**Hand-over after the visit: radio-controlled crawler mower for slopes**

The customer makes grounds-care machines and sells them by catalogue to contractors, orchards and road crews. Their users mow banks where nobody should walk behind a machine. They want a remote control crawler lawn mower, 300 a year.

What it must do:
- Cut 500 mm wide, at 20 to 200 mm height, set from the handset.
- Work 35 degrees up and down a slope, and 45 degrees across it.
- Drive at 3.5 km/h or more on the flat.
- Obey its radio from 50 m.
- Bring the blade to rest within 3 s of a stop command or a lost signal.
- Push against a stump, forwards or backwards, at its full continuous push without bending.

Limits:
- 1,050 mm wide for orchard gates, 1,100 mm long for the users' trailers, and 800 mm high for low branches.
- 180 kg at most, for light loading ramps.
- 24 V electrics, to suit the users' chargers, with a continuous load of no more than 1,300 W.
- Wet grass, showers, dust and mud, from -10 to 40 °C.
- Guards to ISO 5395 where it applies.

It must take the petrol engine that their dealers stock: 3.6 kW at 3,100 rpm, with a vertical shaft 22.2 mm in diameter and 80 mm long, and three M8 holes on a 203 mm circle.

The list price is to stay under €7,000, which leaves about €3,200 for parts and labour.

The maker has a general machine, sheet metal and welding shop with a paint line. It buys from foundries, forges, moulders of plastic and rubber, extruders, spinners, gear cutters, heat treaters, platers and electronics assemblers.

# The design

**What the slope and the stump ask**

I budget 165 kg. Up 35 degrees the tracks must push 165 × 9.81 × sin 35 = 928 N, plus rolling drag. Across 45 degrees the side load is 1,145 N. The stump sets the loads on the two ends, since whatever the tracks push, the bumper or the rear guard must take.

**One engine, three jobs**

The engine turns the blade directly. A belt from its shaft drives a 28 V, 55 A alternator, which feeds two electric track motors. Hydrostatic drive would also steer well, but two pumps, two motors and their hoses don't fit the price.

The engine could stand on the frame and drive the blade by belt. That belt would have to follow a deck that moves 180 mm up and 88 mm fore and aft. So the engine rides on the deck, on a folded bed that also covers the alternator's belt. The price is a lift that carries about 41 kg.

**Where the heavy boxes go**

The batteries and controls need a box about 185 mm high. Above the engine it would cover the recoil starter and raise about 22 kg. Ahead of the frame it would stand about 90 mm past the tracks and take every knock. It goes at the rear, with the track motors lying crosswise ahead of it under a low cover. This puts weight at the rear, so the rear idlers stand beside the box. The centre of mass lies about 310 mm ahead of them and 275 mm up: nose up, I estimate that the machine tips at about 48 degrees. With the idlers 91 mm further forward it would tip at about 39. A tip-over switch stops engine and tracks.

**Turning the sprocket**

Each track has a 500 W, 3,000 rpm motor and two spur stages, 78/13 × 72/15 = 28.8. The nine-tooth sprocket moves the 64 mm track links 576 mm a turn, so speed is 3,000 / 28.8 × 0.576 × 60 / 1,000 = 3.6 km/h. Rated torque is 43.6 N m at a radius of 91.7 mm, or 952 N for both tracks. The peak of 104.7 N m gives 2,284 N.

A worm gearbox that holds the slope by itself loses at least half the torque. It would leave 23 N m at most, or 500 N for both tracks, and the machine couldn't climb at its rated torque. Spur gears run backwards, so each motor has a 2 N m spring brake. Through the gears that is 57.6 N m, or 628 N a track, against the 464 N needed.

The sprocket stands 93 mm outside the gearbox's main bearing. Overhung, a peak pull of 1,142 N would bend the shaft with 106 N m. A third bearing in an arched bracket cuts this to about 19 N m. That bearing aligns itself, and the bracket is shimmed and bolted where it comes to lie, so it doesn't force the shaft.

**Keeping the track on**

Three 140 mm iron wheels run between the guide lugs in each folded beam. They have no suspension, which saves money and leaves a hard ride. The front axle slides 40 mm back to fit the track and 15 mm forward to take up wear.

The frame is 4 mm side plates welded to 40 × 60 × 3 tube. Gussets and struts carry the beams' side loads into the rails.

**Lifting an engine with the deck**

Four 205 mm arms carry the deck as a parallelogram. Two 1,500 N actuators push on levers of 62 mm radius, which a cross-bar and tie rods join to all four arms. At the top the deck needs 402 N × 0.205 m = 82 N m, and the actuators give 173. At the bottom it needs 47, and they give 142.

The actuators only push. Driven forwards into a stump at a low cut, the deck swings back and up and doesn't load their screws. Above a cut of about 110 mm its weight holds it down, and the arms carry the push to their pivots. In reverse the push does load them: at the lowest cut 952 N × 0.168 m + 47 = 207 N m, against 285 N m that the screws hold at rest. At the curtain's end one side may take 952 × 0.168 + 24 = 184 N m against its own screw's 142, so the cross-bar's share has to be worked out.

**Blade, stumps and stones**

Two soft 4 mm pins drive the blade and shear on a hard strike, at an estimated 250 N m. The deck's sides hang 14 mm below the cutting plane. Rubber flaps close the front and a rubber curtain the rear.

The bumper is 40 × 20 × 2 tube. It lies flat against the front member, and 952 N in the middle bends that member with 144 N m / 7,157 mm³ = 20 N/mm². The curtain hangs on a 3 mm angle that bends askew and sees about 170 N/mm² under the same push.

**What 300 a year allows**

Sheet parts are laser cut and folded, which needs no tools of their own. I keep bends few and open enough for standard punches. Gear cases are sand cast in A356, with 2 degrees of draft and bored seats, because 600 pairs a year won't repay a die. Wheels are cast in grey iron and sprockets in ductile iron, with the teeth as cast. Gears and countershafts are case-hardened 16MnCr5, and output shafts are heat-treated 42CrMo4. Only the front flaps and the circuit board's cover need moulds, and both are small.

Engine, alternator, motors, actuators, tracks, bearings, controller and lamps are bought. Two 12 V, 20 Ah lead batteries are cheaper than lithium, and the alternator keeps them charged.

**Wiring that fails to a stop**

Main switch and stop button lie in series in one fused line. It feeds the contactor, the track brakes and the solenoid that lets the engine run. A broken core therefore stops everything, and so does a lost radio signal. The aerial leaves the steel box and stands over the right rail. Leads to the deck turn round the rear pivots and run beside the arms, so their free length stays the same as the deck moves.

**Building and servicing it**

The frame is welded and painted, then takes wheels, gearboxes, sprockets and arched brackets. Lift, box and front fittings follow. The finished deck is raised from below and hung on four pins, and the tracks go on last. With the blade off, a hatch under the deck drops over the blade's hub and gives access to the belt.

**Check against the brief**

- Cut: width met, since the blade turns a 500 mm circle. The actuators' stroke gives 20.7 to 202 mm, which misses the 20 asked at the bottom: the rods must shut 0.3 mm shorter.
- 35 degrees: missed for steady work, met for short climbs only. Rated push leaves 952 - 928 = 24 N for rolling drag, too little on grass, so the motors will run above their rating. How long they bear that is to be tested; steady work needs motors of more continuous torque, run slower uphill to stay within 1,300 W. A first stage of 77/14 would give 873 N, less than the weight alone asks. The margin against tipping is an estimated 13 degrees, and about a degree less with the deck fully raised. At 35 degrees a push above 165 × 9.81 × cos 35 × tan 48 = 1,473 N lifts the nose, so the controller must hold both tracks together to 1,200 N, a limit that isn't in the model yet. The spring brakes give 1,256 N for both tracks if they close while the machine backs down: enough for the 928 needed, and too little to lift the nose. Brakes of 3 N m would give nearly 1,900 N, and with the rear idlers 91 mm further forward the nose would lift at 1,074 N. Where the idlers stand, the track wraps only 76 degrees of the sprocket, so its hold at peak torque is to be tested.
- 45 degrees across: met against tipping, since the tracks' outer edges stand 470 mm from the middle and nearly all the mass lies lower than that. Grip, and the engine's oil and fuel supply at that angle, are to be tested.
- Speed: 3.6 km/h. That is only 3% above the 3.5 asked, so it is to be timed on flat grass.
- Radio range: to be tested.
- Blade stop: estimated at 2.3 s, to be tested. On a lost signal the receiver's fail-safe must act within the other 0.7 s.
- Stump: met at the bumper and the rear bar, but not shown at the curtain's ends until the lift's sharing is known. The bumper holds, even at its tip: 154 mm outside the frame, 952 N gives 147 N m / 1,438 mm³ = 102 N/mm² of the steel's 235. The middle of the rear guard holds too. With the deck high, a stump can just catch the flaps' 8 mm rod, and would bend it between hangers 216 mm apart. So hangers stand in all six gaps between the flaps, 72 mm apart, where 952 N gives 17.1 N m / 31.2 mm³ = 548 N/mm² of the rod's 640. In reverse, anything taller than about 300 mm would meet the box's 2 mm lid first and dent it. So a bar of the bumper's tube stands behind the box, just below the lid, on two struts from the rear member. At its end, 213 mm outside a strut, 952 N gives 203 N m / 1,438 mm³ = 141 N/mm². Reversing at peak torque would also overload the lift; the controller's limit of 1,200 N, once set, keeps it to 249 N m of the 285 that the screws hold.
- Size: met, within 1,050 × 1,100 × 800 mm. Width is 948 mm. Length is 978 mm at a cut of 164 and 1,007 at the lowest cut, where the deck stands ahead of the bumper. Height is 692 mm with the throttle lever upright.
- Mass: 165 kg estimated, to be weighed.
- Electrics: 24 V met, 1,300 W not shown. All rated loads together make 54 A × 24 V = 1,296 W, and 4 W is no margin on unmeasured currents: the controller has to cap the motors' continuous draw. A 35-degree climb can draw more for a while, and the lift adds 3 A for seconds; the batteries supply both.
- Engine: met for the shaft and the 203 mm circle. The customer has yet to confirm that the dealers' engine has the 24 V starter and solenoid-released flywheel brake drawn here. At full electrical load less than 2 kW is left for the blade, so tall grass uphill means driving slower.
- Weather and ISO 5395: to be tested.
- Price: not costed; parts and labour are to be priced against the €3,200 before release. Lead batteries, fixed wheels, sand castings and electric drive serve it.

design.py (build123d, millimetres) builds the pieces and their assembly, and ends with product, the parts list, where each made piece names the folder of its shop programs. Its other words: bodies: what moves as one, the first standing still; joins: how the copies of a body hold; joints: a tree, each at 0 in the pose drawn; stops: copies that meet at the end of a range; loops: pins that close a linkage; couples: gears, screws, belts and cables; rolls: how it runs on the floor; cables: drawn only; order: each copy with the way it comes from, and how far; show: about six seconds of the product at work; along: threaded on before the wire is fixed; limbs: a latch, tab or flap that bends as part of its piece; yearly: how many are made in a year; spec: the ratings, loads, sizes and flows of such a product; drives: what moves each axis; tools: tool points with their payload. Part 1 of 4:

FILE: design.py
"""Radio-controlled crawler mower with a 500 mm cut. x to its right, y forward, z up."""
import functools
import math

from build123d import *


SIDES = (1, -1)  # right, left
X, Y, Z = Vector(1, 0, 0), Vector(0, 1, 0), Vector(0, 0, 1)
BELOW, ABOVE = (Align.CENTER, Align.CENTER, Align.MAX), (Align.CENTER, Align.CENTER, Align.MIN)


def sin(degrees):
    return math.sin(math.radians(degrees))


def cos(degrees):
    return math.cos(math.radians(degrees))


def polar(radius, degrees, about=(0, 0)):
    return about[0] + radius * cos(degrees), about[1] + radius * sin(degrees)


# Stock and fits
SHEET, PLATE, FLAT = 2, 4, 6  # covers, frame, levers; the inside bend radius is one thickness
CLEAR = {3: 3.4, 4: 4.5, 5: 5.5, 6: 6.6, 8: 9, 10: 11}
CLINCH_HOLE = 8.7  # M6 self-clinching nut
EDGE_BREAK = 0.3  # blanks and tubes that are too long for the tumbler are brushed by hand
PRESS, GEAR_PRESS = 0.01, 0.03  # k5 journals, h6 axles and N7 hubs; gear wheels and drive pins
BEARINGS = {"6001": (12, 28, 8, 17.1), "6004": (20, 42, 12, 27), "6202": (15, 35, 11, 21.4), "2202": (15, 35, 14, 21.4)}  # bore, outside, width, inner ring

# Frame
FRAME_X = 302  # inner face of a side plate
FRAME_FRONT, RAIL_REAR, RAIL_TOP = 370, -200, 376
RAIL_W, RAIL_H, RAIL_WALL, RAIL_CORNER = 40, 60, 3, 4
RAIL_X, RAIL_Z, MEMBER_Y = FRAME_X - RAIL_W / 2, RAIL_TOP - RAIL_H / 2, FRAME_FRONT - RAIL_W / 2
REAR_W, REAR_H, REAR_WALL, REAR_Y = 30, 40, 2, -370
PLATE_FOOT, FOOT_Y = 54, (-320, 195)
GUSSET_Y, STRUT_L = (150, -156), 130
STRUT_Y = [y - (REAR_H - REAR_WALL) / 2 for y in GUSSET_Y]  # each strut has a wall in line with a gusset
TAPPED_D, TAPPED_L, WELD_CHAMFER = 12, 10, 1.5  # M6 bosses, welded into the tubes and dressed flush

# Undercarriage
TRACK_X, TRACK_W, LINKS = 395, 150, 34
CARCASS, TREAD, GUIDE, WINDOW = 12, 16, 24, (20, 34)
WHEEL_D, WHEEL_W, WHEEL_RIM, WHEEL_EDGE, WHEEL_HUB, WHEEL_HUB_D = 140, 34, 8, 1.5, 58, 50  # the rim runs on the lands beside the windows
GUIDE_X = WHEEL_W / 2 + 2
AXLE_Z = TREAD + CARCASS + WHEEL_D / 2
WHEEL_Y = {"rear idler": -431, "roller": -20, "front idler": 342}  # the rear idlers stand beside the box, so that the brakes can't lift the nose
FRONT_Y, REAR_IDLER_Y = WHEEL_Y["front idler"], WHEEL_Y["rear idler"]
AXLE_COLLAR, AXLE_TAP, TAP_RUN_OUT = 16, 24, 4
BEAM_W, BEAM_TOP, BEAM_NOSE, BEAM_Y, BEAM_NOTCH = 106, 176, 32, (-415, 290), (37, 190)
BEAM_IN = BEAM_W / 2 - PLATE
AXLE_SLEEVE = (15.1, 20, BEAM_IN - AXLE_COLLAR / 2 - BEARINGS["6202"][2])  # bore, outside, length
TENSION_SLOT = (-40, 15)  # the front axle goes back to fit the track, and forward to take up its wear
TENSION_OUT, TENSION_LEG, TENSION_LUG_Y, TENSION_ROD = 15, 23, 241, 125
SPROCKET_Y, SPROCKET_Z, SPROCKET_TEETH, LINK = -275, 303, 9, 64
SPROCKET_ROOT = SPROCKET_TEETH * LINK / (2 * math.pi) - CARCASS / 2
SPROCKET_TIP, SPROCKET_W, SPROCKET_BORE, SPROCKET_HUB_D, SPROCKET_HUB = 100, 16, 18, 42, (-33, 10)
ARCH_T, ARCH_HALF, ARCH_FOOT, ARCH_SHIM = 5, 55, 53, 2
ARCH_BOLT_X, ARCH_BOLT_Y, ARCH_SLIDE = 369, (-42, 0, 42), 2.5
ARCH_SEAT = BEAM_TOP + ARCH_SHIM
CUP_D, CUP_L, CUP_SEAT = 44, 28, BEARINGS["2202"][2] + 2
CUP_BORE = [(36, CUP_L), (35, CUP_L - 0.5), (35, CUP_L - CUP_SEAT), (25, CUP_L - CUP_SEAT), (25, 3)]  # a 2202 floats in this seat

# Gearbox: z along its shafts, outward from the side plate's inner face
FIRST, SECOND = (1.25, 13, 78), (1.5, 15, 72)  # module, pinion, wheel
SHIFT, BACKLASH = 0.3, 0.1
COUNTER_Y = SECOND[0] * (SECOND[1] + SECOND[2]) / 2
MOTOR_Y = COUNTER_Y + FIRST[0] * (FIRST[1] + FIRST[2]) / 2
SPLIT, CASE_FLOOR, LID_FLOOR, LID_EARS, LID_PADS, CASE_WALL, DRAFT = -30, -6, -44, -50, -60, 5, 2
CASE_ROOM = [(0, 0, 59), (0, COUNTER_Y, 53), (20, 150, 11), (-20, 150, 11)]
CASE_BOLTS = [(47, -47), (-47, -47), (63, 38), (-63, 38)]
CASE_DOWELS, FILLER, FILLER_THREAD = [(51, 105), (-51, 105)], (-24, 110), (12, 1.5)
MOTOR_FLANGE, MOTOR_PILOT, MOTOR_D, MOTOR_L, MOTOR_PITCH = 90, 40, 86, 125, 74
MOTOR_BOLTS = [(a * MOTOR_PITCH / 2, MOTOR_Y + b * MOTOR_PITCH / 2) for b in (1, -1) for a in (1, -1)]
SPIGOT_D, SPIGOT_L, COUNTER_BOSS_D, COUNTER_BOSS_L, SEAL_Z = 54, 18, 40, 8, 10
LID_BEARING, END_FLOAT = -43, 0.3  # inner face of the lid's bearings, and the room behind them
ANVIL_HOLE, END_COVER = 25, (28, 4)  # in the lid, behind the output shaft, and the cap that shuts it
END_COVER_Z = LID_PADS + END_COVER[1] + 0.5
OUT_WHEEL_Z, FIRST_WHEEL_Z, PINION_Z, OUT_SEAT, COUNTER_SEAT = (-26, -8), (-42, -30), (-27, -7), 22, 16
WHEEL_RING, HUB_RING, END_RING = (20, 26, CASE_FLOOR - OUT_WHEEL_Z[1]), (SPROCKET_BORE, 25, 1.5), (15, 21, 1.5)  # hardened rings, DIN 988
HUB_Z = [TRACK_X - FRAME_X + z for z in SPROCKET_HUB]
OUTER_BEARING = HUB_Z[1] + 2 * END_RING[2]
ARCH_X, SHAFT_END, SHAFT_WASHER = FRAME_X + OUTER_BEARING, OUTER_BEARING + BEARINGS["2202"][2] - 0.5, (8.4, 20, 2)
OUT_KEYS = [(OUT_SEAT, 6, 14, -17.5), (SPROCKET_BORE, 6, 36, 80)]  # seat, width, length, middle
COUNTER_KEY = (COUNTER_SEAT, 5, 12, -35.5)
KEY_DEPTH = {5: 3, 6: 3.5, 4.76: 2.7}  # DIN 6885, and the 3/16 inch key

# Deck lift
PIVOT_Y, PIVOT_Z = (260, -40), 355
LEAN, PIN_R, BAR_R, BAR_D = 8, 62, 105, 22  # the levers lean forward
ARM_L, ARM_DROP = 205, 7
BOSS_X, BOSS_D, BUSH = (261, 307), 25, (16, 18, 12, 24)
TIE_T, LINK_PIN, DECK_PIN_D, PLAY = 5, 10, 14, 0.5
FORK_PLAY, LUG_PLAY = 3, 2  # at each face where one weldment straddles another
HUB_L, HUB_END = 47, [BOSS_X[0] - 1 - play for play in (FORK_PLAY, PLAY)]  # front, rear
OUTER_X, INNER_X = BOSS_X[1] + 1 + FORK_PLAY + FLAT / 2, HUB_END[0] - 1 - FLAT / 2
ARM_X = HUB_END[1] - HUB_L + 1.5 + FLAT / 2  # inboard of the motors' flanges and screws
TIE_X = INNER_X - (FLAT + TIE_T) / 2 - PLAY
PIN_HOLE, STUD_HOLE = LINK_PIN + 0.2, 8.2
ACT_X, ACT_EYE, ACT_ROD = (INNER_X + OUTER_X) / 2, (46, 402), 20
ACT_SHUT, ACT_STROKE = 174, 60  # pin to pin between its end switches, for a cut from 20 to 200 high
LEVER_PIN = [polar(PIN_R, 90 - LEAN, (y, PIVOT_Z)) for y in PIVOT_Y]
DECK_PIN = [polar(ARM_L, 180 + ARM_DROP, (y, PIVOT_Z)) for y in PIVOT_Y]
CROSS_BAR = polar(BAR_R, 90 - LEAN, (PIVOT_Y[0], PIVOT_Z))
ACT_LENGTH = math.dist(ACT_EYE, LEVER_PIN[0])
ACT_ANGLE = math.degrees(math.asin((LEVER_PIN[0][1] - ACT_EYE[1]) / ACT_LENGTH))
ACT_LUG_X = ACT_ROD / 2 + PLAY + PLATE / 2
PIVOT_BOSS, CRANK_HUB = (BUSH[1], BOSS_D - 0.1, BOSS_X[1] - BOSS_X[0]), (12.1, BOSS_D - 0.1, HUB_L)  # bore, outside, length
PIN_SPACER = (PIN_HOLE, 18, (OUTER_X - INNER_X - FLAT - ACT_ROD) / 2 - FORK_PLAY)
BAR_HALF, BAR_WALL = OUTER_X + FLAT / 2 + 1, 2.5
LEVER_WASHER, PIN_WASHER = (17, 30, 3), (8.4, 24, 2)
PIVOT_GRIP = (OUTER_X + FLAT / 2 + LEVER_WASHER[2] + PLAY - HUB_END[0], BOSS_X[1] + 1 + PLAY - HUB_END[1])  # front, rear
LEVER_GRIP, ACT_GRIP = OUTER_X + FLAT / 2 - TIE_X + TIE_T / 2 + PLAY, 2 * ACT_LUG_X + PLATE + PLAY
LINK_GRIP, DECK_GRIP = FLAT + TIE_T + 3 * PLAY, FLAT + 2 * LUG_PLAY

# Deck and engine
CUT_D, CUT_HEIGHT, BLADE_Y = 500, 164, -38
BLADE_W, BLADE_T, BLADE_EDGE, BEVEL, WING, WING_ANGLE = 56, 4, 110, 30, (80, 30), 30
SHEAR_PIN, SHEAR_R, SHEAR_HOLE, BLADE_HUB_D = (4, 10), 18, (4.2, 7), 48  # with the clamp's friction the pins let go at 250 N m, half of what the crankshaft bears
BLADE_TIP = math.sqrt(CUT_D ** 2 - BLADE_W ** 2) / 2
DECK_T, DECK_TOP, DECK_SKIRT = 3, CUT_HEIGHT + 60, CUT_HEIGHT - 14
DECK_HALF, DECK_TAIL, DECK_TAPER = 260, 233, (-140, -205)
DECK_LINE = [(385, 196), (300, DECK_TOP), (-310, DECK_TOP), (-386, 192)]
STOP_CUT = 205  # the cutting height at which a deck that the ground lifts meets the rear member
LUG_X = ARM_X - FLAT - LUG_PLAY
FLAPS, FLAP_W, FLAP_L, FLAP_T, FLAP_FOLD = 7, 69, 85, 4, 20
FLAP_ROD, FLAP_EYE = (368, 184), 17  # an M8 rod of grade 8.8
FLAP_X = [(k - (FLAPS - 1) / 2) * (FLAP_W + SHEET + 2 * PLAY) for k in range(FLAPS)]
HANGER_X = [(a + b) / 2 for a, b in zip(FLAP_X, FLAP_X[1:])]
HANGER_TAB = (9, DECK_T - 0.5)  # length and height; the weld fills the rest of its slot
NOSE_SLOPE = math.degrees(math.atan2(DECK_LINE[1][1] - DECK_LINE[0][1], DECK_LINE[0][0] - DECK_LINE[1][0]))
CURTAIN_BOLT, CURTAIN_TILT, CURTAIN_BACK, CURTAIN_T, CURTAIN_L = (-378, 174), 12, 23, 4, 118
CURTAIN_X, CURTAIN_HALF, CURTAIN_TOP, CURTAIN_FOLD = [k * 105 for k in range(-2, 3)], 239, 14, 22
CURTAIN_EAR, CURTAIN_FLANGE = 12, 35
BED_TOP, BED_HALF, BED_FOOT, BED_Y = DECK_TOP + 30, 122, 158, (-308, 85)
BED_BOLTS = [(side * 142, y) for side in SIDES for y in (-285, -110, 60)]
ENGINE_BOLTS = [polar(203 / 2, a) for a in (90, 210, 330)]  # the usual three-bolt base of vertical-shaft engines
CRANK_D, CRANK_L, CRANK_KEY, ENGINE_PILOT = 22.2, 80, 4.76, 50
PULLEY_D, PULLEY_W, BELT_Z, BELT_SPAN = (100, 63), 16, BED_TOP - 15, 215  # SPZ datum diameters
ALTERNATOR_Y, ALTERNATOR_D, ALTERNATOR_EARS, ALTERNATOR_FOOT, ALTERNATOR_SHAFT = BLADE_Y - BELT_SPAN, 120, 74, 10, 15
BELT_SLIDE = (-15, 20)  # the alternator goes back to tighten the belt, and forward to fit it
HATCH_HALF, HATCH_Y, HATCH_LAP = 82, (-288, 20), 14  # under the belt drive
HATCH_SCREWS = [(side * (HATCH_HALF + HATCH_LAP), y) for side in SIDES for y in (-272, -134, 4)]
BLADE_HUB_L = BELT_Z - PULLEY_W / 2 - CUT_HEIGHT - BLADE_T

# Front end
BUMPER_W, BUMPER_H, BUMPER_WALL, BUMPER_Z = 20, 40, 2, 352
BUMPER_HALF, BUMPER_R, BUMPER_ANGLE, BUMPER_LEG, BUMPER_BOLT_X = 325, 70, 50, 126, (-240, -195, 195, 240)
BACKING_X, BACKING_HALF, BACKING_T = sum(BUMPER_BOLT_X[2:]) / 2, (40, 15), 3
CRUSH_D, ACCESS_D = 16, 20  # sleeves round the bumper's bolts, welded in and dressed flush, and holes for a socket under the lamps
HOOD_TOP, HOOD_X, HOOD_Y, HOOD_BOLT_X, LAMP_X = 457, (115, 166, 283), (314, 368), 98, 217

# Box and covers
BOX_FRONT, BOX_KNEE, BOX_REAR, BOX_FLOOR, BOX_TOP = -348, -430, -510, 298, 484
BOX_HALF, BOX_WAIST = FRAME_X - SHEET, BOX_TOP - (BOX_KNEE - BOX_REAR)
REAR_BAR_Y, REAR_BAR_Z, REAR_BAR_HALF = BOX_REAR - 16, BOX_FLOOR - REAR_H / 2, 300  # behind the lid's screw, and below the lid's swing
BAR_STRUT_X, BAR_STRUT_L = 87, REAR_Y - REAR_W / 2 - REAR_BAR_Y - BUMPER_W / 2  # between the floor's screws and drains
LEDGE_TOP, LEDGE_FRONT, LID_FRONT, LID_SCREW_Z = 480, -303, -348, 314
HINGE_X, HINGE_W, HINGE_AXIS, HINGE_LEAF, HINGE_STUD_X, HINGE_STUD_Y = 185, 50, (-347, 489), 1.6, 14, (-326, -368)
VENT, FAN_PITCH, SOCKET, SOCKET_TILT, SOCKET_PITCH = (-434, 390), 71.5, (-399, 457), 10, 36
VENT_RINGS = [(12, 11, 160), (26, 7, 70), (37, 7, 160)]  # radius, width, angle of the two bridges
BUTTON_X, BUTTON_D, METER_X, METER_CUT = (62, 230), 25, 149, (58, 28)
FAN_HOLES = [(VENT[0] + a * FAN_PITCH / 2, VENT[1] + b * FAN_PITCH / 2) for a in SIDES for b in SIDES]
SOCKET_HOLES = [polar(a * SOCKET_PITCH / 2, SOCKET_TILT, SOCKET) for a in SIDES]
COVER_TOP, COVER_HALF, COVER_Y, COVER_SKIRT, NOTCH_X, NOTCH_Y = 507, 300, (BOX_FRONT + 1.5, -298, -113), 20, 188, -169
COVER_LEDGE = LEDGE_TOP + HINGE_LEAF
LEDGE_BOLT, POST_T, POST_Y, POST_BOLT_Y = (235, -314), 3, -126, (-108, -144)
THROTTLE, THROTTLE_X, THROTTLE_W, THROTTLE_LEAN = (-133, 520), 307, 16, 22
THROTTLE_BOLTS, STAND_BOLT_Y = [(-178, 497), (-140, 484)], (-187, -161)
RAIL_BOLT_Y = (POST_BOLT_Y[0], *STAND_BOLT_Y)

# Inside the box
FLOOR = BOX_FLOOR + SHEET
BATTERY, BATTERY_Y, BATTERY_ROD = (181, 77, 167), -397, (189, -400)
GROMMET_X, GROMMET_Z, GROMMET_D = 205, 362, 30
DRAINS, DRAIN_D = [(-285, -490), (-285, -400), (60, -490), (178, -490)], 8
SEAL_BAR, LID_SEAL, SEAL_GAP = 6, 4, 2.9  # square bar; foam as sold, and as the lid squeezes it
SEAL_HALF = BOX_HALF - PLAY
CONTACTOR_TOP, CONTACTOR_STUD, DIODE_LUG = 64, 13, 1.5
CONTROLLER, CONTACTOR, FUSE, RECEIVER = (-110, -470), (-232, -425), (-240, -482), (130, -475)
UNIT_SCREWS = {CONTROLLER: [(a * 80, b * 18) for a in SIDES for b in SIDES], CONTACTOR: [(16, 0), (-16, 0)], FUSE: [(20, 0), (-20, 0)], RECEIVER: [(16, 0), (-16, 0)]}
FLOOR_SCREWS = [(x + a, y + b) for (x, y), holes in UNIT_SCREWS.items() for a, b in holes]
BOARD, BOARD_AT, BOARD_LIFT = (96, 136, 1.6), (246, -430), 8
BOARD_HOLES = [(a * (BOARD[0] / 2 - 5), b * (BOARD[1] / 2 - 5)) for a in SIDES for b in SIDES]
PLUGS = {"right lift": (-29, 57), "left lift": (-14, 57), "lamps": (1, 57), "engine": (22, 57),
         "supply": (-29, -57), "receiver": (-7, -58), "controller": (14, -58), "fan": (29, -58), "meter": (39, -46)}
THIN_LEADS, LEAD_GROMMETS = ("fan", "meter"), {5: (8, 12, 1.8), 3: (5, 8, 1.5)}  # by the lead's diameter: hole, flange, its thickness
LEAD_D = {name: 3 if name in THIN_LEADS else 5 for name in PLUGS}
CAP_H, CAP_WALL, CAP_ROOF, CAP_RIM, CAP_CORNER, CAP_ROOM = 35, 1.8, 1.5, 3.5, 2, 1  # the board's cover
GASKET_T, GASKET_GAP = 3, 2  # foam as cut, and as the cover squeezes it
CAP_SEAT, CAP_DRAFT, PILLAR_DRAFT = FLOOR + GASKET_GAP, 1.5, 0.5
PILLAR_END = BOX_FLOOR + BOARD_LIFT + BOARD[2] - CAP_SEAT
STANDOFFS = [(BOARD_AT[0] + x, BOARD_AT[1] + y) for x, y in BOARD_HOLES]


# ---------------------------------------------------------------- sketches

def outline(*corners):
    """A closed sketch through corners (x, y) or (x, y, fillet radius)."""
    spots, runs = [Vector(c[0], c[1]) for c in corners], []
    for k, corner in enumerate(corners):
        here, radius = spots[k], corner[2] if len(corner) > 2 else 0
        back, on = (spots[k - 1] - here).normalized(), (spots[(k + 1) % len(spots)] - here).normalized()
        half = back.get_angle(on) / 2
        reach = radius * cos(half) / sin(half)
        runs.append((here + back * reach, here + (back + on).normalized() * (radius / sin(half) - radius), here + on * reach) if radius else (here,))
    with BuildSketch() as sketch:
        with BuildLine():
            for run, following in zip(runs, runs[1:] + runs[:1]):
                if len(run) == 3:
                    ThreePointArc(*run)
                if (run[-1] - following[0]).length > 1e-6:
                    Line(run[-1], following[0])
        make_face()
    return sketch.sketch


def bent(line, thickness, radius=None):
    """The section of bent sheet: one face follows the line, and the metal lies to its left."""
    radius, spots = radius or thickness, [Vector(*p) for p in line]
    ways = [(b - a).normalized() for a, b in zip(spots, spots[1:])]
    near, far = [], []
    for spot, before, after in zip(spots, ways[:1] + ways, ways + ways[-1:]):
        turn = before.cross(after).Z
        across = spot + Z.cross(before + after) * (thickness / (1 + before.dot(after)))
        radii = (0, 0) if abs(turn) < 1e-9 else (radius + thickness, radius) if turn > 0 else (radius, radius + thickness)
        near.append((spot.X, spot.Y, radii[0]))
        far.append((across.X, across.Y, radii[1]))
    return outline(*near, *far[::-1])


def cut_edges(sheet, shortest=10):
    """Where the two faces of a sheet piece meet its outline and slots; round holes and the short edges of corner reliefs are left out."""
    beside = {}
    for face in sheet.faces():
        for edge in face.edges():
            beside.setdefault(edge, []).append(face)
    smooth = {edge for edge, faces in beside.items() if faces[0].normal_at(edge @ 0.5).dot(faces[-1].normal_at(edge @ 0.5)) > 0.999}
    skin = list(sheet.faces().sort_by(SortBy.AREA)[-2:])
    for face in skin:
        skin += [following for edge in face.edges() if edge in smooth for following in beside[edge] if following not in skin]
    return [edge for face in skin for edge in face.edges() if edge not in smooth and not edge.is_closed and edge.length > shortest]


def tangents(circles):
    """For circles (x, y, r) in anticlockwise order: the angle at which a taut band leaves each for the next."""
    return [math.degrees(math.atan2(b[1] - a[1], b[0] - a[0]) - math.acos((a[2] - b[2]) / math.dist(a[:2], b[:2]))) for a, b in zip(circles, circles[1:] + circles[:1])]


def hull(circles, grow=0):
    """The sketch inside a taut band round circles (x, y, r), taken anticlockwise."""
    circles = [(x, y, r + grow) for x, y, r in circles]
    leaves = tangents(circles)
    with BuildSketch() as sketch:
        with BuildLine():
            for k, (x, y, r) in enumerate(circles):
                start, wrap, following = leaves[k - 1], (leaves[k] - leaves[k - 1]) % 360, circles[(k + 1) % len(circles)]
                ThreePointArc(*(polar(r, start + wrap * f, (x, y)) for f in (0, 0.5, 1)))
                Line(polar(r, leaves[k], (x, y)), polar(following[2], leaves[k], following))
        make_face()
    return sketch.sketch


def turned(*profile):
    """The half section of a piece turned about z, from corners (diameter, z) or (diameter, z, fillet radius)."""
    return Plane.XZ * outline(*((p[0] / 2, *p[1:]) for p in profile))


def discs(d, centres):
    with BuildSketch() as sketch:
        with Locations(*centres):
            Circle(d / 2)
    return sketch.sketch


def pad(x0, x1, y0, y1, radius=0):
    return outline((x0, y0, radius), (x1, y0, radius), (x1, y1, radius), (x0, y1, radius))


def slot(a, b, d):
    return hull([(*a, d / 2), (*b, d / 2)])


def tube_section(w, h, wall, corner):
    with BuildSketch() as sketch:
        RectangleRounded(w, h, corner)
        RectangleRounded(w - 2 * wall, h - 2 * wall, corner - wall, mode=Mode.SUBTRACT)
    return sketch.sketch


def involute_teeth(module, teeth, shift):
    """A spur gear's outline at 20 degrees, with a tooth on +x."""
    pitch = module * teeth / 2
    base, root, tip = pitch * cos(20), pitch - module * (1.25 - shift), pitch + module * (1 + shift)

    def half(r):
        involute = [math.tan(a) - a for a in (math.acos(base / max(r, base)), math.radians(20))]
        return math.degrees((module * (math.pi / 2 + 2 * shift * sin(20) / cos(20)) - BACKLASH) / (2 * pitch) + involute[1] - involute[0])

    start = max(base, root)
    flank = [start, start + 0.4 * (tip - start), tip]
    with BuildLine() as tooth:
        for way in SIDES:
            ThreePointArc(*(polar(r, way * half(r)) for r in flank))
            if root < base:
                Line(polar(root, way * half(root)), polar(base, way * half(base)))
        Line(polar(tip, -half(tip)), polar(tip, half(tip)))
        Line(polar(root, half(root)), polar(root, 360 / teeth - half(root)))
    return Face(Wire([edge.rotate(Axis.Z, 360 * k / teeth) for k in range(teeth) for edge in tooth.edges()]))


def keyway(bore, width):
    """Width and reach from the axis of a hub's keyway, DIN 6885."""
    return {5: 5.02, 6: 6.02, CRANK_KEY: 4.8}[width], bore / 2 + {5: 2.3, 6: 2.8, CRANK_KEY: 2.4}[width]


def keyway_sketch(bore, width):
    w, reach = keyway(bore, width)
    return pad(0, reach, -w / 2, w / 2)


def key_seat(d, width, length, middle):
    """A round-ended key seat on the +x side of a shaft along z, sketched on its floor."""
    return Plane.YZ.offset(d / 2 - KEY_DEPTH[width]) * slot((0, middle - (length - width) / 2), (0, middle + (length - width) / 2), width)


def front(y):
    """The upright plane at y, with the product's x and z; it faces the rear."""
    return Plane.XZ.offset(-y)


def level(z):
    return Plane.XY.offset(z)


# ---------------------------------------------------------------- standard parts

HEX = {3: (5.5, 2, 2.4, 4), 4: (7, 2.8, 3.2, 5), 5: (8, 3.5, 4.7, 6.2), 6: (10, 4, 5.2, 7), 8: (13, 5.3, 6.8, 9.2), 10: (16, 6.4, 8.4, 11.4), 12: (18, 7.5, 10.8, 14.4)}  # flats, head, nut, lock nut
WASHERS = {6: (6.4, 12, 1.6), 8: (8.4, 16, 1.6), 10: (10.5, 20, 2), 12: (13, 24, 2.5)}


def hexagon(flats):
    return outline(*(polar(flats / 2 / cos(30), 60 * k) for k in range(6)))


@functools.cache
def make_hex_bolt(d, length):
    flats, head = HEX[d][:2]
    with BuildPart() as bolt:
        extrude(hexagon(flats), head)
        revolve(turned((0, 0), (1.2 * flats, 0), (1.2 * flats, head - 0.06 * flats), (flats, head), (0, head)), mode=Mode.INTERSECT)
        Cylinder(d / 2, length, align=BELOW)
    return bolt.part


@functools.cache
def make_flange_bolt():
    """M6 x 12, DIN 6921."""
    flats, head, flange, length = HEX[6][0], 6.6, 14.2, 12
    with BuildPart() as bolt:
        extrude(hexagon(flats), head)
        revolve(turned((0, 0), (1.2 * flats, 0), (1.2 * flats, head - 0.06 * flats), (flats, head), (0, head)), mode=Mode.INTERSECT)
        revolve(turned((0, -length), (6, -length), (6, 0), (flange, 0), (flange, 1.1), (flats - 0.2, 2), (0, 2)))
    return bolt.part


WELD_NUT = (14, 6.5)  # M8, DIN 928: flats, height


@functools.cache
def make_weld_nut():
    flats, height = WELD_NUT
    with BuildPart() as nut:
        Box(flats, flats, height, align=ABOVE)
        chamfer(nut.edges().filter_by(Axis.Z), 1.2)
        Hole(8 / 2)
    return nut.part


@functools.cache
def make_nut(d, lock=False):
    flats, _, height, locked = HEX[d]
    with BuildPart() as nut:
        extrude(hexagon(flats), height)
        if lock:
            revolve(turned((0, height), (0.94 * flats, height), (0.8 * flats, locked), (0, locked)))
        Hole(d / 2)
    return nut.part


@functools.cache
def make_cap_screw(d, length):
    head, key = {6: (10, 5), 8: (13, 6), 10: (16, 8)}[d]
    with BuildPart() as screw:
        Cylinder(head / 2, d, align=ABOVE)
        Cylinder(d / 2, length, align=BELOW)
        extrude(level(d) * hexagon(key), -0.55 * d, mode=Mode.SUBTRACT)
    return screw.part


@functools.cache
def make_pan_screw(d, length):
    head, height = {3: (5.6, 2.4), 4: (8, 3.1)}[d]
    with BuildPart() as screw:
        revolve(turned((0, -length), (d, -length), (d, 0), (head, 0), (head, height, 0.55 * height), (0, height)))
        with Locations((0, 0, height)):
            for turn in (0, 90):
                Box(d, d / 5, height, rotation=(0, 0, turn), mode=Mode.SUBTRACT)
    return screw.part


@functools.cache
def make_ring(bore, outside, height):
    """Washers, shims, standoffs and other plain rings."""
    with BuildPart() as ring:
        Cylinder(outside / 2, height, align=ABOVE)
        Hole(bore / 2)
    return ring.part


@functools.cache
def make_rod(d, length, align=BELOW):
    """Threaded rod and dowels."""
    with BuildPart() as rod:
        Cylinder(d / 2, length, align=align)
    return rod.part


def make_washer(d):
    return make_ring(*WASHERS[d])


def make_inner_ring(name):
    bore, _, width, ring = BEARINGS[name]
    return make_ring(bore, ring, width)


def make_outer_ring(name):
    _, outside, width, ring = BEARINGS[name]
    return make_ring(ring + 0.1, outside, width)


@functools.cache
def make_key(width, length):
    """A round-ended parallel key along x, lying on z = 0."""
    with BuildPart() as key:
        with BuildSketch():
            SlotOverall(length, width)
        extrude(amount=width)
        chamfer(key.faces().sort_by(Axis.Z)[0].edges() + key.faces().sort_by(Axis.Z)[-1].edges(), 0.3)
    return key.part


def make_screw_plug():
    d, pitch = FILLER_THREAD
    with BuildPart() as plug:
        revolve(turned((0, -12), (d - 1.4 * pitch, -12), (d, 0.7 * pitch - 12), (d, -1.5 * pitch), (d - 1.6 * pitch, -1.5 * pitch), (d - 1.6 * pitch, 0), (17, 0), (17, 2.5), (16, 3), (0, 3)))
        extrude(level(3) * hexagon(6), -7, mode=Mode.SUBTRACT)
    return plug.part


def make_clinch_nut():
    with BuildPart() as nut:
        revolve(turned((6, -0.9), (CLINCH_HOLE, -0.9), (CLINCH_HOLE, 0), (11, 0), (11, 4), (6, 4)))
    return nut.part


def make_circlip():
    with BuildPart() as clip:
        extrude(discs(37, [(0, 0)]), 1.5)
        extrude(discs(31, [(0.6, 0)]), 1.5, mode=Mode.SUBTRACT)
        extrude(pad(10, 20, -2.5, 2.5), 1.5, mode=Mode.SUBTRACT)
    return clip.part


def make_shaft_seal():
    with BuildPart() as seal:
        revolve(turned((35, 0), (35, 7), (22, 7), (20, 2.5), (20, 1.5), (24, 1), (25, 5), (32, 5), (32, 0)))
    return seal.part


def make_end_cover():
    """A rubber-covered steel cup; its rim lies on z = 0."""
    (d, height), wall = END_COVER, 1.5
    with BuildPart() as cover:
        revolve(turned((d - 2 * wall, 0), (d - 0.8, 0), (d, -0.4), (d, -height), (0, -height), (0, wall - height), (d - 2 * wall, wall - height)))
    return cover.part


def make_bush():
    bore, outside, length, flange = BUSH
    with BuildPart() as bush:
        revolve(turned((bore, 1), (flange, 1), (flange, 0), (outside, 0), (outside, 1 - length), (bore, 1 - length)))
    return bush.part


def make_grommet():
    with BuildPart() as grommet:
        revolve(turned((24, -5), (28, -5), (GROMMET_D + 3, -SHEET), (GROMMET_D, -SHEET), (GROMMET_D, 0), (37, 0), (37, 2), (24, 2)))
    return grommet.part


def make_lead_grommet(bore):
    hole, flange, lip = LEAD_GROMMETS[bore]
    under = -CAP_ROOF - lip
    with BuildPart() as grommet:
        revolve(turned((bore, lip), (flange, lip, 0.4 * lip), (flange, 0), (hole, 0), (hole, -CAP_ROOF), (flange, -CAP_ROOF), (flange, under, 0.4 * lip), (bore, under)))
    return grommet.part


# ---------------------------------------------------------------- frame

def make_side_plate(side=1, brushed=True):
    """Carries rail, gearbox and box; its foot is folded outward onto the track beam."""
    top, knee = RAIL_TOP - 2, BEAM_TOP + 4 * PLATE
    with BuildPart() as plate:
        extrude(front(FRAME_FRONT) * bent([(0, top), (0, BEAM_TOP), (PLATE_FOOT, BEAM_TOP)], PLATE), 800)
        extrude(Plane.YZ * outline((FRAME_FRONT, top, 3), (-376, top, 24), (-404, 300, 30), (-386, 214, 20), (FOOT_Y[0], knee, 3), (FOOT_Y[0], BEAM_TOP - 5),
                                   (FOOT_Y[1], BEAM_TOP - 5), (FOOT_Y[1], knee + 10), (210, 294, 30), (FRAME_FRONT, 308, 8)), PLATE_FOOT, mode=Mode.INTERSECT)
        with BuildSketch(Plane.YZ):
            add(discs(BOSS_D + 0.4, [(y, PIVOT_Z) for y in PIVOT_Y]))
            add(discs(SPIGOT_D + 4, [(SPROCKET_Y, SPROCKET_Z)]))
            add(slot((SPROCKET_Y, SPROCKET_Z + COUNTER_Y), (SPROCKET_Y, top + 10), COUNTER_BOSS_D + 4))
            add(discs(CLEAR[8], [(SPROCKET_Y + a, SPROCKET_Z + b) for a, b in CASE_BOLTS]))
            add(discs(10, [(y, 205) for y in (20, 105)]))
        extrude(amount=PLATE, mode=Mode.SUBTRACT)
        if brushed:
            chamfer(cut_edges(plate.part), EDGE_BREAK)
        if side < 0:
            mirror(about=Plane.YZ, mode=Mode.REPLACE)
    return plate.part


def make_rail():
    """40 x 60 tube along y. The holes on top take the bosses for a cover post and the throttle stand."""
    with BuildPart() as rail:
        extrude(front(FRAME_FRONT - RAIL_W) * tube_section(RAIL_W, RAIL_H, RAIL_WALL, RAIL_CORNER), FRAME_FRONT - RAIL_W - RAIL_REAR)
        extrude(Plane.YZ * discs(BOSS_D, [(y, PIVOT_Z - RAIL_Z) for y in PIVOT_Y]), RAIL_W, both=True, mode=Mode.SUBTRACT)
        extrude(discs(TAPPED_D, [(0, y) for y in RAIL_BOLT_Y]), RAIL_H, mode=Mode.SUBTRACT)
    return rail.part


def make_front_member():
    with BuildPart() as member:
        extrude(Plane.YZ * tube_section(RAIL_W, RAIL_H, RAIL_WALL, RAIL_CORNER), FRAME_X, both=True)
        extrude(Plane.XZ * discs(CRUSH_D, [(x, BUMPER_Z - RAIL_Z) for x in BUMPER_BOLT_X]), RAIL_W, both=True, mode=Mode.SUBTRACT)
        for d, way in ((CLEAR[6], 1), (ACCESS_D, -1)):
            extrude(discs(d, [(side * LAMP_X, 0) for side in SIDES]), way * RAIL_H, mode=Mode.SUBTRACT)
        extrude(discs(TAPPED_D, [(side * HOOD_BOLT_X, 0) for side in SIDES]), RAIL_H, mode=Mode.SUBTRACT)
        chamfer([edge for hole in member.faces().sort_by(Axis.Z)[0].inner_wires() for edge in hole.edges()], EDGE_BREAK)
    return member.part


def make_rear_member():
    with BuildPart() as member:
        extrude(Plane.YZ * tube_section(REAR_W, REAR_H, REAR_WALL, RAIL_CORNER), FRAME_X, both=True)
    return member.part


def make_strut():
    """Stands inside a side plate, up to the rail, and carries the track beam's side loads into it."""
    with BuildPart() as strut:
        extrude(tube_section(REAR_W, REAR_H, REAR_WALL, RAIL_CORNER), STRUT_L)
    return strut.part


def make_rear_bar():
    """Of the bumper's tube. In reverse, a tall stump meets it before the box's lid."""
    with BuildPart() as bar:
        extrude(Plane.YZ * tube_section(BUMPER_W, BUMPER_H, BUMPER_WALL, RAIL_CORNER), REAR_BAR_HALF, both=True)
    return bar.part


def make_bar_strut():
    """Runs back under the box, from the rear member to the rear bar."""
    with BuildPart() as strut:
        extrude(front(0) * tube_section(BUMPER_W, BUMPER_H, BUMPER_WALL, RAIL_CORNER), BAR_STRUT_L)
    return strut.part


def make_pivot_boss():
    bore, d, length = PIVOT_BOSS
    with BuildPart() as boss:
        revolve(turned((bore + 1, 0), (d - 0.6, 0), (d, 0.3), (d, length - 0.3), (d - 0.6, length), (bore + 1, length), (bore, length - 0.5), (bore, 0.5)))
    return boss.part


def make_tapped_boss():
    d = TAPPED_D - 0.1
    with BuildPart() as boss:
        revolve(turned((6, 0), (d - 0.6, 0), (d, 0.3), (d, TAPPED_L - WELD_CHAMFER), (d - 2 * WELD_CHAMFER, TAPPED_L), (6, TAPPED_L)))
    return boss.part


def make_beam(brushed=True):
    """A channel, open below. The front axle slides in its slots; the track's guide lugs pass through the notch."""
    half, low, step = BEAM_W / 2, AXLE_Z - BEAM_NOSE, BEAM_TOP - 3 * PLATE
    nose, tail = FRONT_Y + BEAM_NOSE + 2, REAR_IDLER_Y - BEAM_NOSE
    with BuildPart() as beam:
        extrude(front(nose) * bent([(half, low), (half, BEAM_TOP), (-half, BEAM_TOP), (-half, low)], PLATE), nose - tail)
        extrude(Plane.YZ * outline((BEAM_Y[1], BEAM_TOP + 5), (BEAM_Y[0], BEAM_TOP + 5), (BEAM_Y[0], 140, 20), (tail, 118, 30), (tail, low, 30),
                                   (nose, low, 30), (nose, 136, 40), (BEAM_Y[1], step, 3)), half, both=True, mode=Mode.INTERSECT)
        with BuildSketch(Plane.YZ):
            add(discs(10.5, [(WHEEL_Y[name], AXLE_Z) for name in ("rear idler", "roller")]))
            add(slot(*((FRONT_Y + y, AXLE_Z) for y in TENSION_SLOT), 10.5))
        extrude(amount=half, both=True, mode=Mode.SUBTRACT)
        with BuildSketch(level(BEAM_TOP)):
            add(slot((0, WHEEL_Y["roller"] - 55), (0, WHEEL_Y["roller"] + 55), 34))
            add(pad(-BEAM_NOTCH[0], BEAM_NOTCH[0], BEAM_NOTCH[1], BEAM_Y[1] + 30, 20))
            add(discs(CLEAR[8], [(a * (ARCH_BOLT_X - TRACK_X), SPROCKET_Y + y) for a in SIDES for y in ARCH_BOLT_Y]))
        extrude(amount=-PLATE, mode=Mode.SUBTRACT)
        if brushed:
            chamfer(cut_edges(beam.part), EDGE_BREAK)
    return beam.part


def make_gusset():
    with BuildPart() as gusset:
        extrude(Plane.XZ * outline((7, 0), (44, 0), (44, 5), (5, 48), (0, 48), (0, 7)), PLATE / 2, both=True)
    return gusset.part


def make_tension_lug():
    with BuildPart() as lug:
        extrude(Plane.XZ * outline((0, -15), (26, -15, 8), (26, 15, 8), (0, 15)), FLAT / 2, both=True)
        extrude(Plane.XZ * discs(CLEAR[10], [(TENSION_OUT, 0)]), FLAT, both=True, mode=Mode.SUBTRACT)
    return lug.part


def make_actuator_lug():
    foot = RAIL_TOP - ACT_EYE[1]
    with BuildPart() as lug:
        extrude(Plane.YZ * outline((-26, foot), (11, foot), (11, 12, 10), (-11, 12, 10)), PLATE / 2, both=True)
        extrude(Plane.YZ * discs(PIN_HOLE, [(0, 0)]), PLATE, both=True, mode=Mode.SUBTRACT)
    return lug.part


def crush_sleeve(length):
    return CLEAR[10], CRUSH_D - 0.1, length


def bumper_end(side):
    """Where the bumper's centre line ends, and the way it points."""
    x, y = polar(BUMPER_R, 90 - BUMPER_ANGLE, (BUMPER_HALF, -BUMPER_R))
    way = Vector(side * cos(BUMPER_ANGLE), -sin(BUMPER_ANGLE), 0)
    return Vector(side * x, y, 0) + way * BUMPER_LEG, way


def make_bumper():
    tip, way = bumper_end(-1)
    corner = BUMPER_HALF + BUMPER_R * sin(BUMPER_ANGLE / 2) / cos(BUMPER_ANGLE / 2)
    with BuildPart() as bumper:
        with BuildLine() as path:
            FilletPolyline(tip, (-corner, 0), (corner, 0), bumper_end(1)[0], radius=BUMPER_R)
        sweep(Plane(tip, x_dir=Z.cross(way), z_dir=way) * tube_section(BUMPER_W, BUMPER_H, BUMPER_WALL, RAIL_CORNER), path.wire())
        extrude(Plane.XZ * discs(CRUSH_D, [(x, 0) for x in BUMPER_BOLT_X]), BUMPER_W, both=True, mode=Mode.SUBTRACT)
    return bumper.part


def make_backing_plate():
    """Lies behind the front member, under a pair of the bumper's nuts."""
    x, y = BACKING_HALF
    with BuildPart() as plate:
        extrude(pad(-x, x, -y, y, 3), BACKING_T)
        extrude(discs(CLEAR[10], [(bolt - BACKING_X, 0) for bolt in BUMPER_BOLT_X[2:]]), BACKING_T, mode=Mode.SUBTRACT)
    return plate.part


def make_tube_plug():
    """Head, sleeve and four ribs; the tube's end lies on z = 0."""
    def section(inset, z):
        return level(z) * pad(inset - BUMPER_H / 2, BUMPER_H / 2 - inset, inset - BUMPER_W / 2, BUMPER_W / 2 - inset, max(RAIL_CORNER - inset, 0.5))

    head, deep, sleeve = 5, 13, BUMPER_WALL + 1.2
    with BuildPart() as plug:
        extrude(section(0, 0), head, Z)
        fillet(plug.faces().sort_by(Axis.Z)[-1].edges(), 0.4 * head)
        extrude(section(sleeve, -deep), deep, Z)
        for k in range(1, 5):
            extrude(section(BUMPER_WALL, -deep * k / 4.6), 0.9, Z)
        extrude(section(sleeve + 1.6, -deep), deep, Z, mode=Mode.SUBTRACT)
    return plug.part


def make_lamp_hood(brushed=True):
    """One strip that rises over both lamps, with a slotted guard folded down before each."""
    (foot, knee, end), top, face = HOOD_X, HOOD_TOP - SHEET, HOOD_Y[1] + 2 * SHEET
    with BuildPart() as hood:
        extrude(front(HOOD_Y[1]) * bent([(-end, top), (-knee, top), (-foot, RAIL_TOP), (foot, RAIL_TOP), (knee, top), (end, top)], SHEET), HOOD_Y[1] - HOOD_Y[0])
        with BuildPart() as guard:
            extrude(Plane.YZ.offset(foot) * bent([(HOOD_Y[1], top), (face - SHEET, top), (face - SHEET, RAIL_TOP + 4)], SHEET), end - foot)
            extrude(front(face) * outline((end, HOOD_TOP), (knee + 3, HOOD_TOP), (knee + 3, top - 5), (foot + 8, RAIL_TOP + 4, 3), (end, RAIL_TOP + 4, 3)), 10, mode=Mode.INTERSECT)
            for row in range(5):
                z = RAIL_TOP + 15 + 12 * row
                extrude(front(face) * slot((foot + 32 + 7.5 * row, z), (end - 14, z), 7), SHEET, mode=Mode.SUBTRACT)
        mirror(guard.part, Plane.YZ)
        extrude(level(RAIL_TOP) * discs(CLEAR[6], [(side * HOOD_BOLT_X, MEMBER_Y) for side in SIDES]), SHEET, mode=Mode.SUBTRACT)
        if brushed:
            chamfer(cut_edges(hood.part), EDGE_BREAK)
    return hood.part


def make_lamp():
    with BuildPart() as lamp:
        extrude(front(10) * pad(-44, 44, 4, 54, 6), 36)
        fillet(lamp.edges().group_by(Axis.Y)[0], 3)
        Cylinder(9, 10, align=ABOVE)
        Cylinder(3, 14, align=ABOVE, mode=Mode.SUBTRACT)
    return lamp.part


def make_lamp_lens():
    with BuildPart() as lens:
        extrude(front(12) * pad(-38, 38, 12, 48, 4), 2)
        extrude(front(12) * discs(14, [(x, z) for x in (-24, 0, 24) for z in (21, 39)]), -2, taper=35)
    return lens.part


# ---------------------------------------------------------------- undercarriage

TRACK_WHEELS = [(SPROCKET_Y, SPROCKET_Z, SPROCKET_ROOT), (REAR_IDLER_Y, AXLE_Z, WHEEL_D / 2), (FRONT_Y, AXLE_Z, WHEEL_D / 2)]

def track_places(offset):
    """A plane on the track's cord line at each link, starting offset links past the sprocket's top: x across, z outward."""
    circles = [(y, z, r + CARCASS / 2) for y, z, r in TRACK_WHEELS]
    leaves = tangents(circles)
    runs = []
    for k, circle in enumerate(circles):
        start, wrap, following = leaves[k - 1], (leaves[k] - leaves[k - 1]) % 360, circles[(k + 1) % 3]
        runs.append((circle, start, wrap, math.radians(wrap) * circle[2]))
        runs.append((circle, leaves[k], 0, math.dist(polar(circle[2], leaves[k], circle), polar(following[2], leaves[k], following))))
    loop, places = sum(run[3] for run in runs), []
    for link in range(LINKS):
        s = (math.radians((90 - leaves[-1]) % 360) * circles[0][2] + (link + offset) * loop / LINKS) % loop
        for circle, start, wrap, length in runs:
            if s <= length:
                angle = start + wrap * s / length
                spot = polar(0 if wrap else s, angle + 90, polar(circle[2], angle, circle))
                places.append(Plane((0, *spot), x_dir=X, z_dir=(0, cos(angle), sin(angle))))
                break
            s -= length
    return places


# The track is drawn as one belt at rest; its cords and cross-bars are left out
def make_track():
    """Rubber on steel cord: staggered Y lugs outside, a window for each sprocket tooth, pairs of guide lugs inside, and pairs of ribs along the inner edges."""
    half = TRACK_W / 2
    with BuildPart() as tread:
        lug = [(11, -20), (29, -20), (38, -10), (48, -10), (57, -20), (half, -20), (half, 2), (66, 4), (57, 13), (55, 25), (31, 25), (29, 13), (20, 4), (11, 2)]
        extrude(level(CARCASS / 2 - 4) * outline(*((x - 0.2, y) for x, y in lug)), TREAD + 4, taper=14)
    with BuildPart() as guide:
        loft([level(2 - CARCASS / 2) * pad(GUIDE_X, GUIDE_X + 17, -14, 14), level(-CARCASS / 2 - GUIDE) * pad(GUIDE_X + 2, GUIDE_X + 10, -6, 6)])
    with BuildPart() as track:
        extrude(Plane.YZ * hull(TRACK_WHEELS, CARCASS), half, both=True)
        extrude(Plane.YZ * hull(TRACK_WHEELS), half, both=True, mode=Mode.SUBTRACT)
        with Locations(*track_places(0)):
            Box(*WINDOW, 24, mode=Mode.SUBTRACT)
        with Locations(*track_places(0.5)), Locations((0, 0, -CARCASS / 2)), GridLocations(TRACK_W - 26, 7, 2, 2):
            Box(24, 3.5, 2.4)
        add([place * tread.part for place in track_places(0.25)] + [place * tread.part.mirror(Plane.YZ) for place in track_places(0.75)]
            + [place * lug for place in track_places(0.5) for lug in (guide.part, guide.part.mirror(Plane.YZ))])
        extrude(pad(-half, half, -500, 500), -5, mode=Mode.SUBTRACT)
    return track.part


def wheel_casting(stock=0):
    """Rim, web and hub, drafted from the middle plane."""
    rim, hub = WHEEL_W / 2, WHEEL_HUB / 2 + stock
    inside, side = WHEEL_D - 2 * WHEEL_RIM, WHEEL_D + 2 * stock - stock / 3
    edge = WHEEL_EDGE + (side - WHEEL_D) / 2
    upper = [(WHEEL_HUB_D - 1, hub), (WHEEL_HUB_D + 1, 4, 4), (inside - 1, 4, 3), (inside, rim), (side - 2 * edge, rim), (side, rim - edge)]
    with BuildPart() as casting:
        revolve(turned((0, hub), *upper, *([(WHEEL_D + 2 * stock, 0)] if stock else []), *[(p[0], -p[1], *p[2:]) for p in upper[::-1]], (0, -hub)))
    return casting.part


SEAT_END = AXLE_COLLAR / 2 + BEARINGS["6202"][2]
WHEEL_BORE = [(36, WHEEL_HUB / 2), (35 - 2 * PRESS, WHEEL_HUB / 2 - 0.5), (35 - 2 * PRESS, -SEAT_END), (29, -SEAT_END), (29, -WHEEL_HUB / 2)]
CIRCLIP_GROOVE = (37, SEAT_END, 1.6)  # DIN 472, 35 x 1.5


def make_wheel():
    """Idler and roller. Both 6202 bearings go in from one side, between a shoulder and a circlip."""
    groove, z, width = CIRCLIP_GROOVE
    with BuildPart() as wheel:
        add(wheel_casting())
        revolve(turned((0, WHEEL_HUB / 2), *WHEEL_BORE, (0, -WHEEL_HUB / 2)), mode=Mode.SUBTRACT)
        extrude(level(z) * discs(groove, [(0, 0)]), width, mode=Mode.SUBTRACT)
    return wheel.part


AXLE_END = BEAM_IN - PLAY
AXLE_HALF = [(13.9, AXLE_END), (14.9, AXLE_END - 0.5), (14.9, SEAT_END + 1), (15 - PRESS, SEAT_END), (15 - PRESS, AXLE_COLLAR / 2), (19, AXLE_COLLAR / 2)]


def make_axle():
    with BuildPart() as axle:
        revolve(turned((0, AXLE_END), *AXLE_HALF, *[(d, -z) for d, z in AXLE_HALF[::-1]], (0, -AXLE_END)))
        for end in SIDES:
            revolve(tapped_end(10, end * AXLE_END, -end * AXLE_TAP), mode=Mode.SUBTRACT)
    return axle.part


def tapped_end(d, z, depth, run_out=TAP_RUN_OUT):
    """A blind tapped hole on the axis from the face at z, with the drilling beyond its thread."""
    way, core = math.copysign(1, depth), d - {6: 1, 8: 1.2, 10: 1.5}[d]
    return turned((0, z), (d, z), (d, z + depth), (core, z + depth), (core, z + depth + run_out * way), (0, z + depth + (run_out + 0.3 * core) * way))


def make_sleeve(bore, d, length):
    """Spacers on the axles and lever pins, crush sleeves, and the crank hubs."""
    with BuildPart() as sleeve:
        revolve(turned((bore, 0), (d - 0.6, 0), (d, 0.3), (d, length - 0.3), (d - 0.6, length), (bore + 0.6, length), (bore, length - 0.3)))
    return sleeve.part


def make_tension_bracket():
    """Clamped under the axle bolt. The tension rod is screwed into its leg, and pushes on it through the nut that locks it."""
    with BuildPart() as bracket:
        extrude(bent([(0, 15), (0, -TENSION_LEG), (26, -TENSION_LEG)], PLATE), 15, both=True)
        extrude(Plane.YZ * discs(10.5, [(0, 0)]), PLATE, mode=Mode.SUBTRACT)
        extrude(front(PLATE - TENSION_LEG + 2) * discs(10, [(TENSION_OUT, 0)]), PLATE + 2, mode=Mode.SUBTRACT)
    return bracket.part


def sprocket_outline():
    """Teeth on a round rim, which the track's steel cross-bars lie on."""
    pitch, base, tip = 360 / SPROCKET_TEETH, 8.5, 3.2
    with BuildSketch() as sketch:
        with BuildLine():
            for k in range(SPROCKET_TEETH):
                a = 90 + k * pitch
                Polyline(polar(SPROCKET_ROOT, a - base), polar(SPROCKET_TIP, a - tip), polar(SPROCKET_TIP, a + tip), polar(SPROCKET_ROOT, a + base))
                ThreePointArc(*(polar(SPROCKET_ROOT, a + turn) for turn in (base, pitch / 2, pitch - base)))
        make_face()
    return sketch.sketch


def sprocket_casting(stock=0):
    """Toothed rim, four spokes and hub, drafted from the middle plane."""
    (inner, outer), half = SPROCKET_HUB, SPROCKET_W / 2
    window = outline((8, 26, 5), (26, 8, 5), (72, 8, 7), (54, 54, 60), (8, 72, 7))
    with BuildPart() as casting:
        extrude(sprocket_outline(), half, both=True, taper=DRAFT)
        for k in range(4):
            extrude(Rot(0, 0, 90 * k) * window, half + 1, both=True, taper=-DRAFT, mode=Mode.SUBTRACT)
        revolve(turned((0, outer + stock), (SPROCKET_HUB_D - 0.8, outer + stock), (SPROCKET_HUB_D, half - 0.5), (SPROCKET_HUB_D + 6, 0), (SPROCKET_HUB_D + 5.5, -half), (SPROCKET_HUB_D - 0.5, -half - 4, 4), (SPROCKET_HUB_D - 2.4, inner - stock), (0, inner - stock)))
    return casting.part


def make_sprocket():
    (inner, outer), bore = SPROCKET_HUB, SPROCKET_BORE
    with BuildPart() as sprocket:
        add(sprocket_casting())
        Hole(bore / 2)
        extrude(keyway_sketch(bore, 6), outer - inner, both=True, mode=Mode.SUBTRACT)
    return sprocket.part


def make_arch():
    """Carries the sprocket shaft's outer bearing, close to the sprocket and under the track. It is pushed onto that bearing, shimmed, and bolted down where it comes to lie."""
    top, knee = SPROCKET_Z - ARCH_SEAT, 4 * ARCH_T
    with BuildPart() as arch:
        extrude(front(ARCH_HALF) * bent([(ARCH_T - ARCH_FOOT, 0), (ARCH_T, 0), (ARCH_T, top + 45)], ARCH_T), 2 * ARCH_HALF)
        extrude(Plane.YZ * outline((-ARCH_HALF, -1), (ARCH_HALF, -1), (ARCH_HALF, knee), (34, top + 38, 36), (-34, top + 38, 36), (-ARCH_HALF, knee)), ARCH_FOOT, both=True, mode=Mode.INTERSECT)
        extrude(Plane.YZ * outline((-30, knee + 6, 4), (30, knee + 6, 4), (20, 66, 20), (-20, 66, 20)), ARCH_T, mode=Mode.SUBTRACT)
        extrude(Plane.YZ * discs(CUP_D + 0.3, [(0, top)]), ARCH_T, mode=Mode.SUBTRACT)
        for y in ARCH_BOLT_Y:
            extrude(slot(*((ARCH_BOLT_X - ARCH_X, y + a * ARCH_SLIDE) for a in SIDES), CLEAR[8]), ARCH_T, mode=Mode.SUBTRACT)
    return arch.part


def make_arch_shim():
    """Slid under the arch's foot from outside. It is picked from 0.5 to 4 thick to fill the gap there; the middle size is drawn."""
    inner, bolt = ARCH_T - ARCH_FOOT, ARCH_BOLT_X - ARCH_X
    with BuildPart() as shim:
        extrude(pad(inner, -ARCH_T, -ARCH_HALF, ARCH_HALF, 2), ARCH_SHIM)
        extrude(discs(CLEAR[8], [(bolt, y) for y in ARCH_BOLT_Y]), ARCH_SHIM, mode=Mode.SUBTRACT)
    return shim.part


def make_bearing_cup():
    with BuildPart() as cup:
        revolve(turned((0, 0), (CUP_D - 2, 0), (CUP_D, 1), (CUP_D, CUP_L - 0.3), (CUP_D - 0.6, CUP_L), *CUP_BORE, (0, CUP_BORE[-1][1])))
    return cup.part


# ---------------------------------------------------------------- gearboxes

ROOM, ROOM_PLAY, CASE_STOCK = [CASE_ROOM[k] for k in (0, 1, 2, 3, 1)], 0.5, 2
CASE_RIB = (25, 3)  # width at its root, and z of its top
COVE, COVED = 2, 30  # fillet at the foot of each boss wider than this


def case_boss(d, z, length):
    """A drafted boss, d across at its free end, which lies length from z."""
    return turned((0, z), (d + 2 * abs(length) * sin(DRAFT), z), (d, z + length), (0, z + length))


def boss_cove(d, end, face):
    """The fillet where a boss, d across at its end, rises from a face."""
    way, foot, reach = math.copysign(1, end - face), d + 2 * abs(end - face) * sin(DRAFT), 1.5 * COVE
    return turned((0, face - way), (foot + 2 * reach, face - way), (foot + 2 * reach, face), (foot, face, COVE), (foot - 2 * reach * sin(DRAFT), face + way * reach), (0, face + way * reach))


def case_body(floor, bosses, stock):
    """The outside of a drafted half case with its rim on the split. bosses: (places, diameter, z of the end)."""
    way = math.copysign(1, floor - SPLIT)
    rim = SPLIT - way * stock
    with BuildPart() as body:
        extrude(level(rim) * hull(ROOM, CASE_WALL + 1 + stock * sin(DRAFT)), floor + way * CASE_WALL - rim, taper=DRAFT)
        fillet(body.edges().group_by(Axis.Z)[-1 if way > 0 else 0], 5)
        for places, d, end in bosses:
            for place in places:
                revolve(Pos(*place) * case_boss(d, rim, end - rim), Axis((*place, 0), Z))
                if d > COVED:
                    revolve(Pos(*place) * boss_cove(d, end, floor + way * CASE_WALL), Axis((*place, 0), Z))
    return body.part


def case_room(floor, pockets):
    """The inside of a half case, as its core leaves it. pockets: (place, diameter, z of the end)."""
    way = math.copysign(1, floor - SPLIT)
    rim = SPLIT - way * CASE_STOCK
    with BuildPart() as room:
        extrude(level(rim) * hull(ROOM, ROOM_PLAY), floor - rim, taper=DRAFT)
        fillet(room.edges().group_by(Axis.Z)[-1 if way > 0 else 0], 2)
        for place, d, end in pockets:
            revolve(Pos(*place) * case_boss(d, floor - way, end - floor + way), Axis((*place, 0), Z))
    return room.part


OUTPUT, COUNTER, MOTOR = (0, 0), (0, COUNTER_Y), (0, MOTOR_Y)
CASE_SEATS = [(OUTPUT, 42, CASE_FLOOR + 12), (OUTPUT, 35, SPIGOT_L), (COUNTER, 28, CASE_FLOOR + 8), (COUNTER, 20, CASE_FLOOR + 9.5)]  # place, diameter, z of the floor
LID_SEATS = [(OUTPUT, 35, LID_BEARING - 11 - END_FLOAT), (OUTPUT, ANVIL_HOLE, LID_PADS), (COUNTER, 28, LID_BEARING - 8 - END_FLOAT), (COUNTER, 20, LID_BEARING - 9.5), (MOTOR, MOTOR_PILOT, LID_PADS)]
CASE_MOUTHS = [(OUTPUT, 42, CASE_FLOOR, 1), (COUNTER, 28, CASE_FLOOR, 1), (OUTPUT, 35, SPIGOT_L, -1)]  # place, diameter, z of the face, way in
LID_MOUTHS = [(OUTPUT, 35, LID_FLOOR, -1), (COUNTER, 28, LID_FLOOR, -1), (MOTOR, MOTOR_PILOT, LID_PADS, 1), (OUTPUT, END_COVER[0], LID_PADS, 1)]
DOWEL, DOWEL_HOLE, LEAD_IN = (5, 12), 8, 0.8
MOTOR_TAP = (11.5, 1.5)  # thread and run-out of the two blind holes over the grease


def case_rib():
    """The round-ended rib that runs up the case's outer face, on a foot that lies in the wall."""
    (width, top), face, ends = CASE_RIB, CASE_FLOOR + CASE_WALL, (COUNTER, (0, MOTOR_Y + 6))
    with BuildPart() as rib:
        extrude(level(face) * slot(*ends, width), top - face, taper=4 * DRAFT)
        extrude(level(face) * slot(*ends, width + 3 * COVE), -1)
        fillet(rib.faces().filter_by(Plane.XY).sort_by(Axis.Z)[1].inner_wires()[0].edges(), COVE)
        fillet(rib.edges().group_by(Axis.Z)[-1], 1)
    return rib.part


def case_casting(stock=0):
    """Its outside and its inside."""
    bosses = [(CASE_BOLTS, 16, stock), (MOTOR_BOLTS[:2], 15, -1.5), (CASE_DOWELS, 11, -8), ([FILLER], 20, stock), ([OUTPUT], SPIGOT_D, SPIGOT_L + stock), ([COUNTER], COUNTER_BOSS_D, COUNTER_BOSS_L)]
    with BuildPart() as body:
        add(case_body(CASE_FLOOR, bosses, stock))
        add(case_rib())
    return body.part, case_room(CASE_FLOOR, [(OUTPUT, 29, SPIGOT_L - 6), (COUNTER, 19, CASE_FLOOR + 6)])


def lid_casting(stock=0):
    """Its outside and its inside."""
    bosses = [(CASE_BOLTS, 16, LID_EARS - stock), (MOTOR_BOLTS, 15, LID_PADS - stock), (CASE_DOWELS, 11, LID_FLOOR), ([MOTOR], 52, LID_PADS - stock), ([OUTPUT], 46, LID_PADS), ([COUNTER], 39, LID_PADS + 2)]
    return case_body(LID_FLOOR, bosses, stock), case_room(LID_FLOOR, [(OUTPUT, 24, LID_FLOOR - 8), (COUNTER, 19, LID_FLOOR - 5), (MOTOR, 33, LID_PADS + 5)])


def lead_in(place, d, z, way):
    """The chamfer at the mouth of a seat that runs from the face at z toward way."""
    return revolve(Pos(*place) * turned((0, z), (d + 2 * LEAD_IN, z), (d, z + way * LEAD_IN), (0, z + way * LEAD_IN)), Axis((*place, 0), Z), mode=Mode.PRIVATE)


def make_gear_case():
    """The outer half, packed with grease and shut with liquid gasket. It is bolted fast to the side plate before the sprocket goes on."""
    body, room = case_casting()
    with BuildPart() as case:
        add(body)
        add(room, mode=Mode.SUBTRACT)
        for place, d, end in CASE_SEATS:
            extrude(level(CASE_FLOOR) * discs(d, [place]), end - CASE_FLOOR, mode=Mode.SUBTRACT)
        for mouth in CASE_MOUTHS:
            add(lead_in(*mouth), mode=Mode.SUBTRACT)
        for d, places, depth in ((8, CASE_BOLTS, 31), (6, MOTOR_BOLTS[:2], 31), (FILLER_THREAD[0], [FILLER], 31), (DOWEL[0], CASE_DOWELS, DOWEL_HOLE)):
            extrude(level(SPLIT) * discs(d, places), depth, mode=Mode.SUBTRACT)
    return case.part
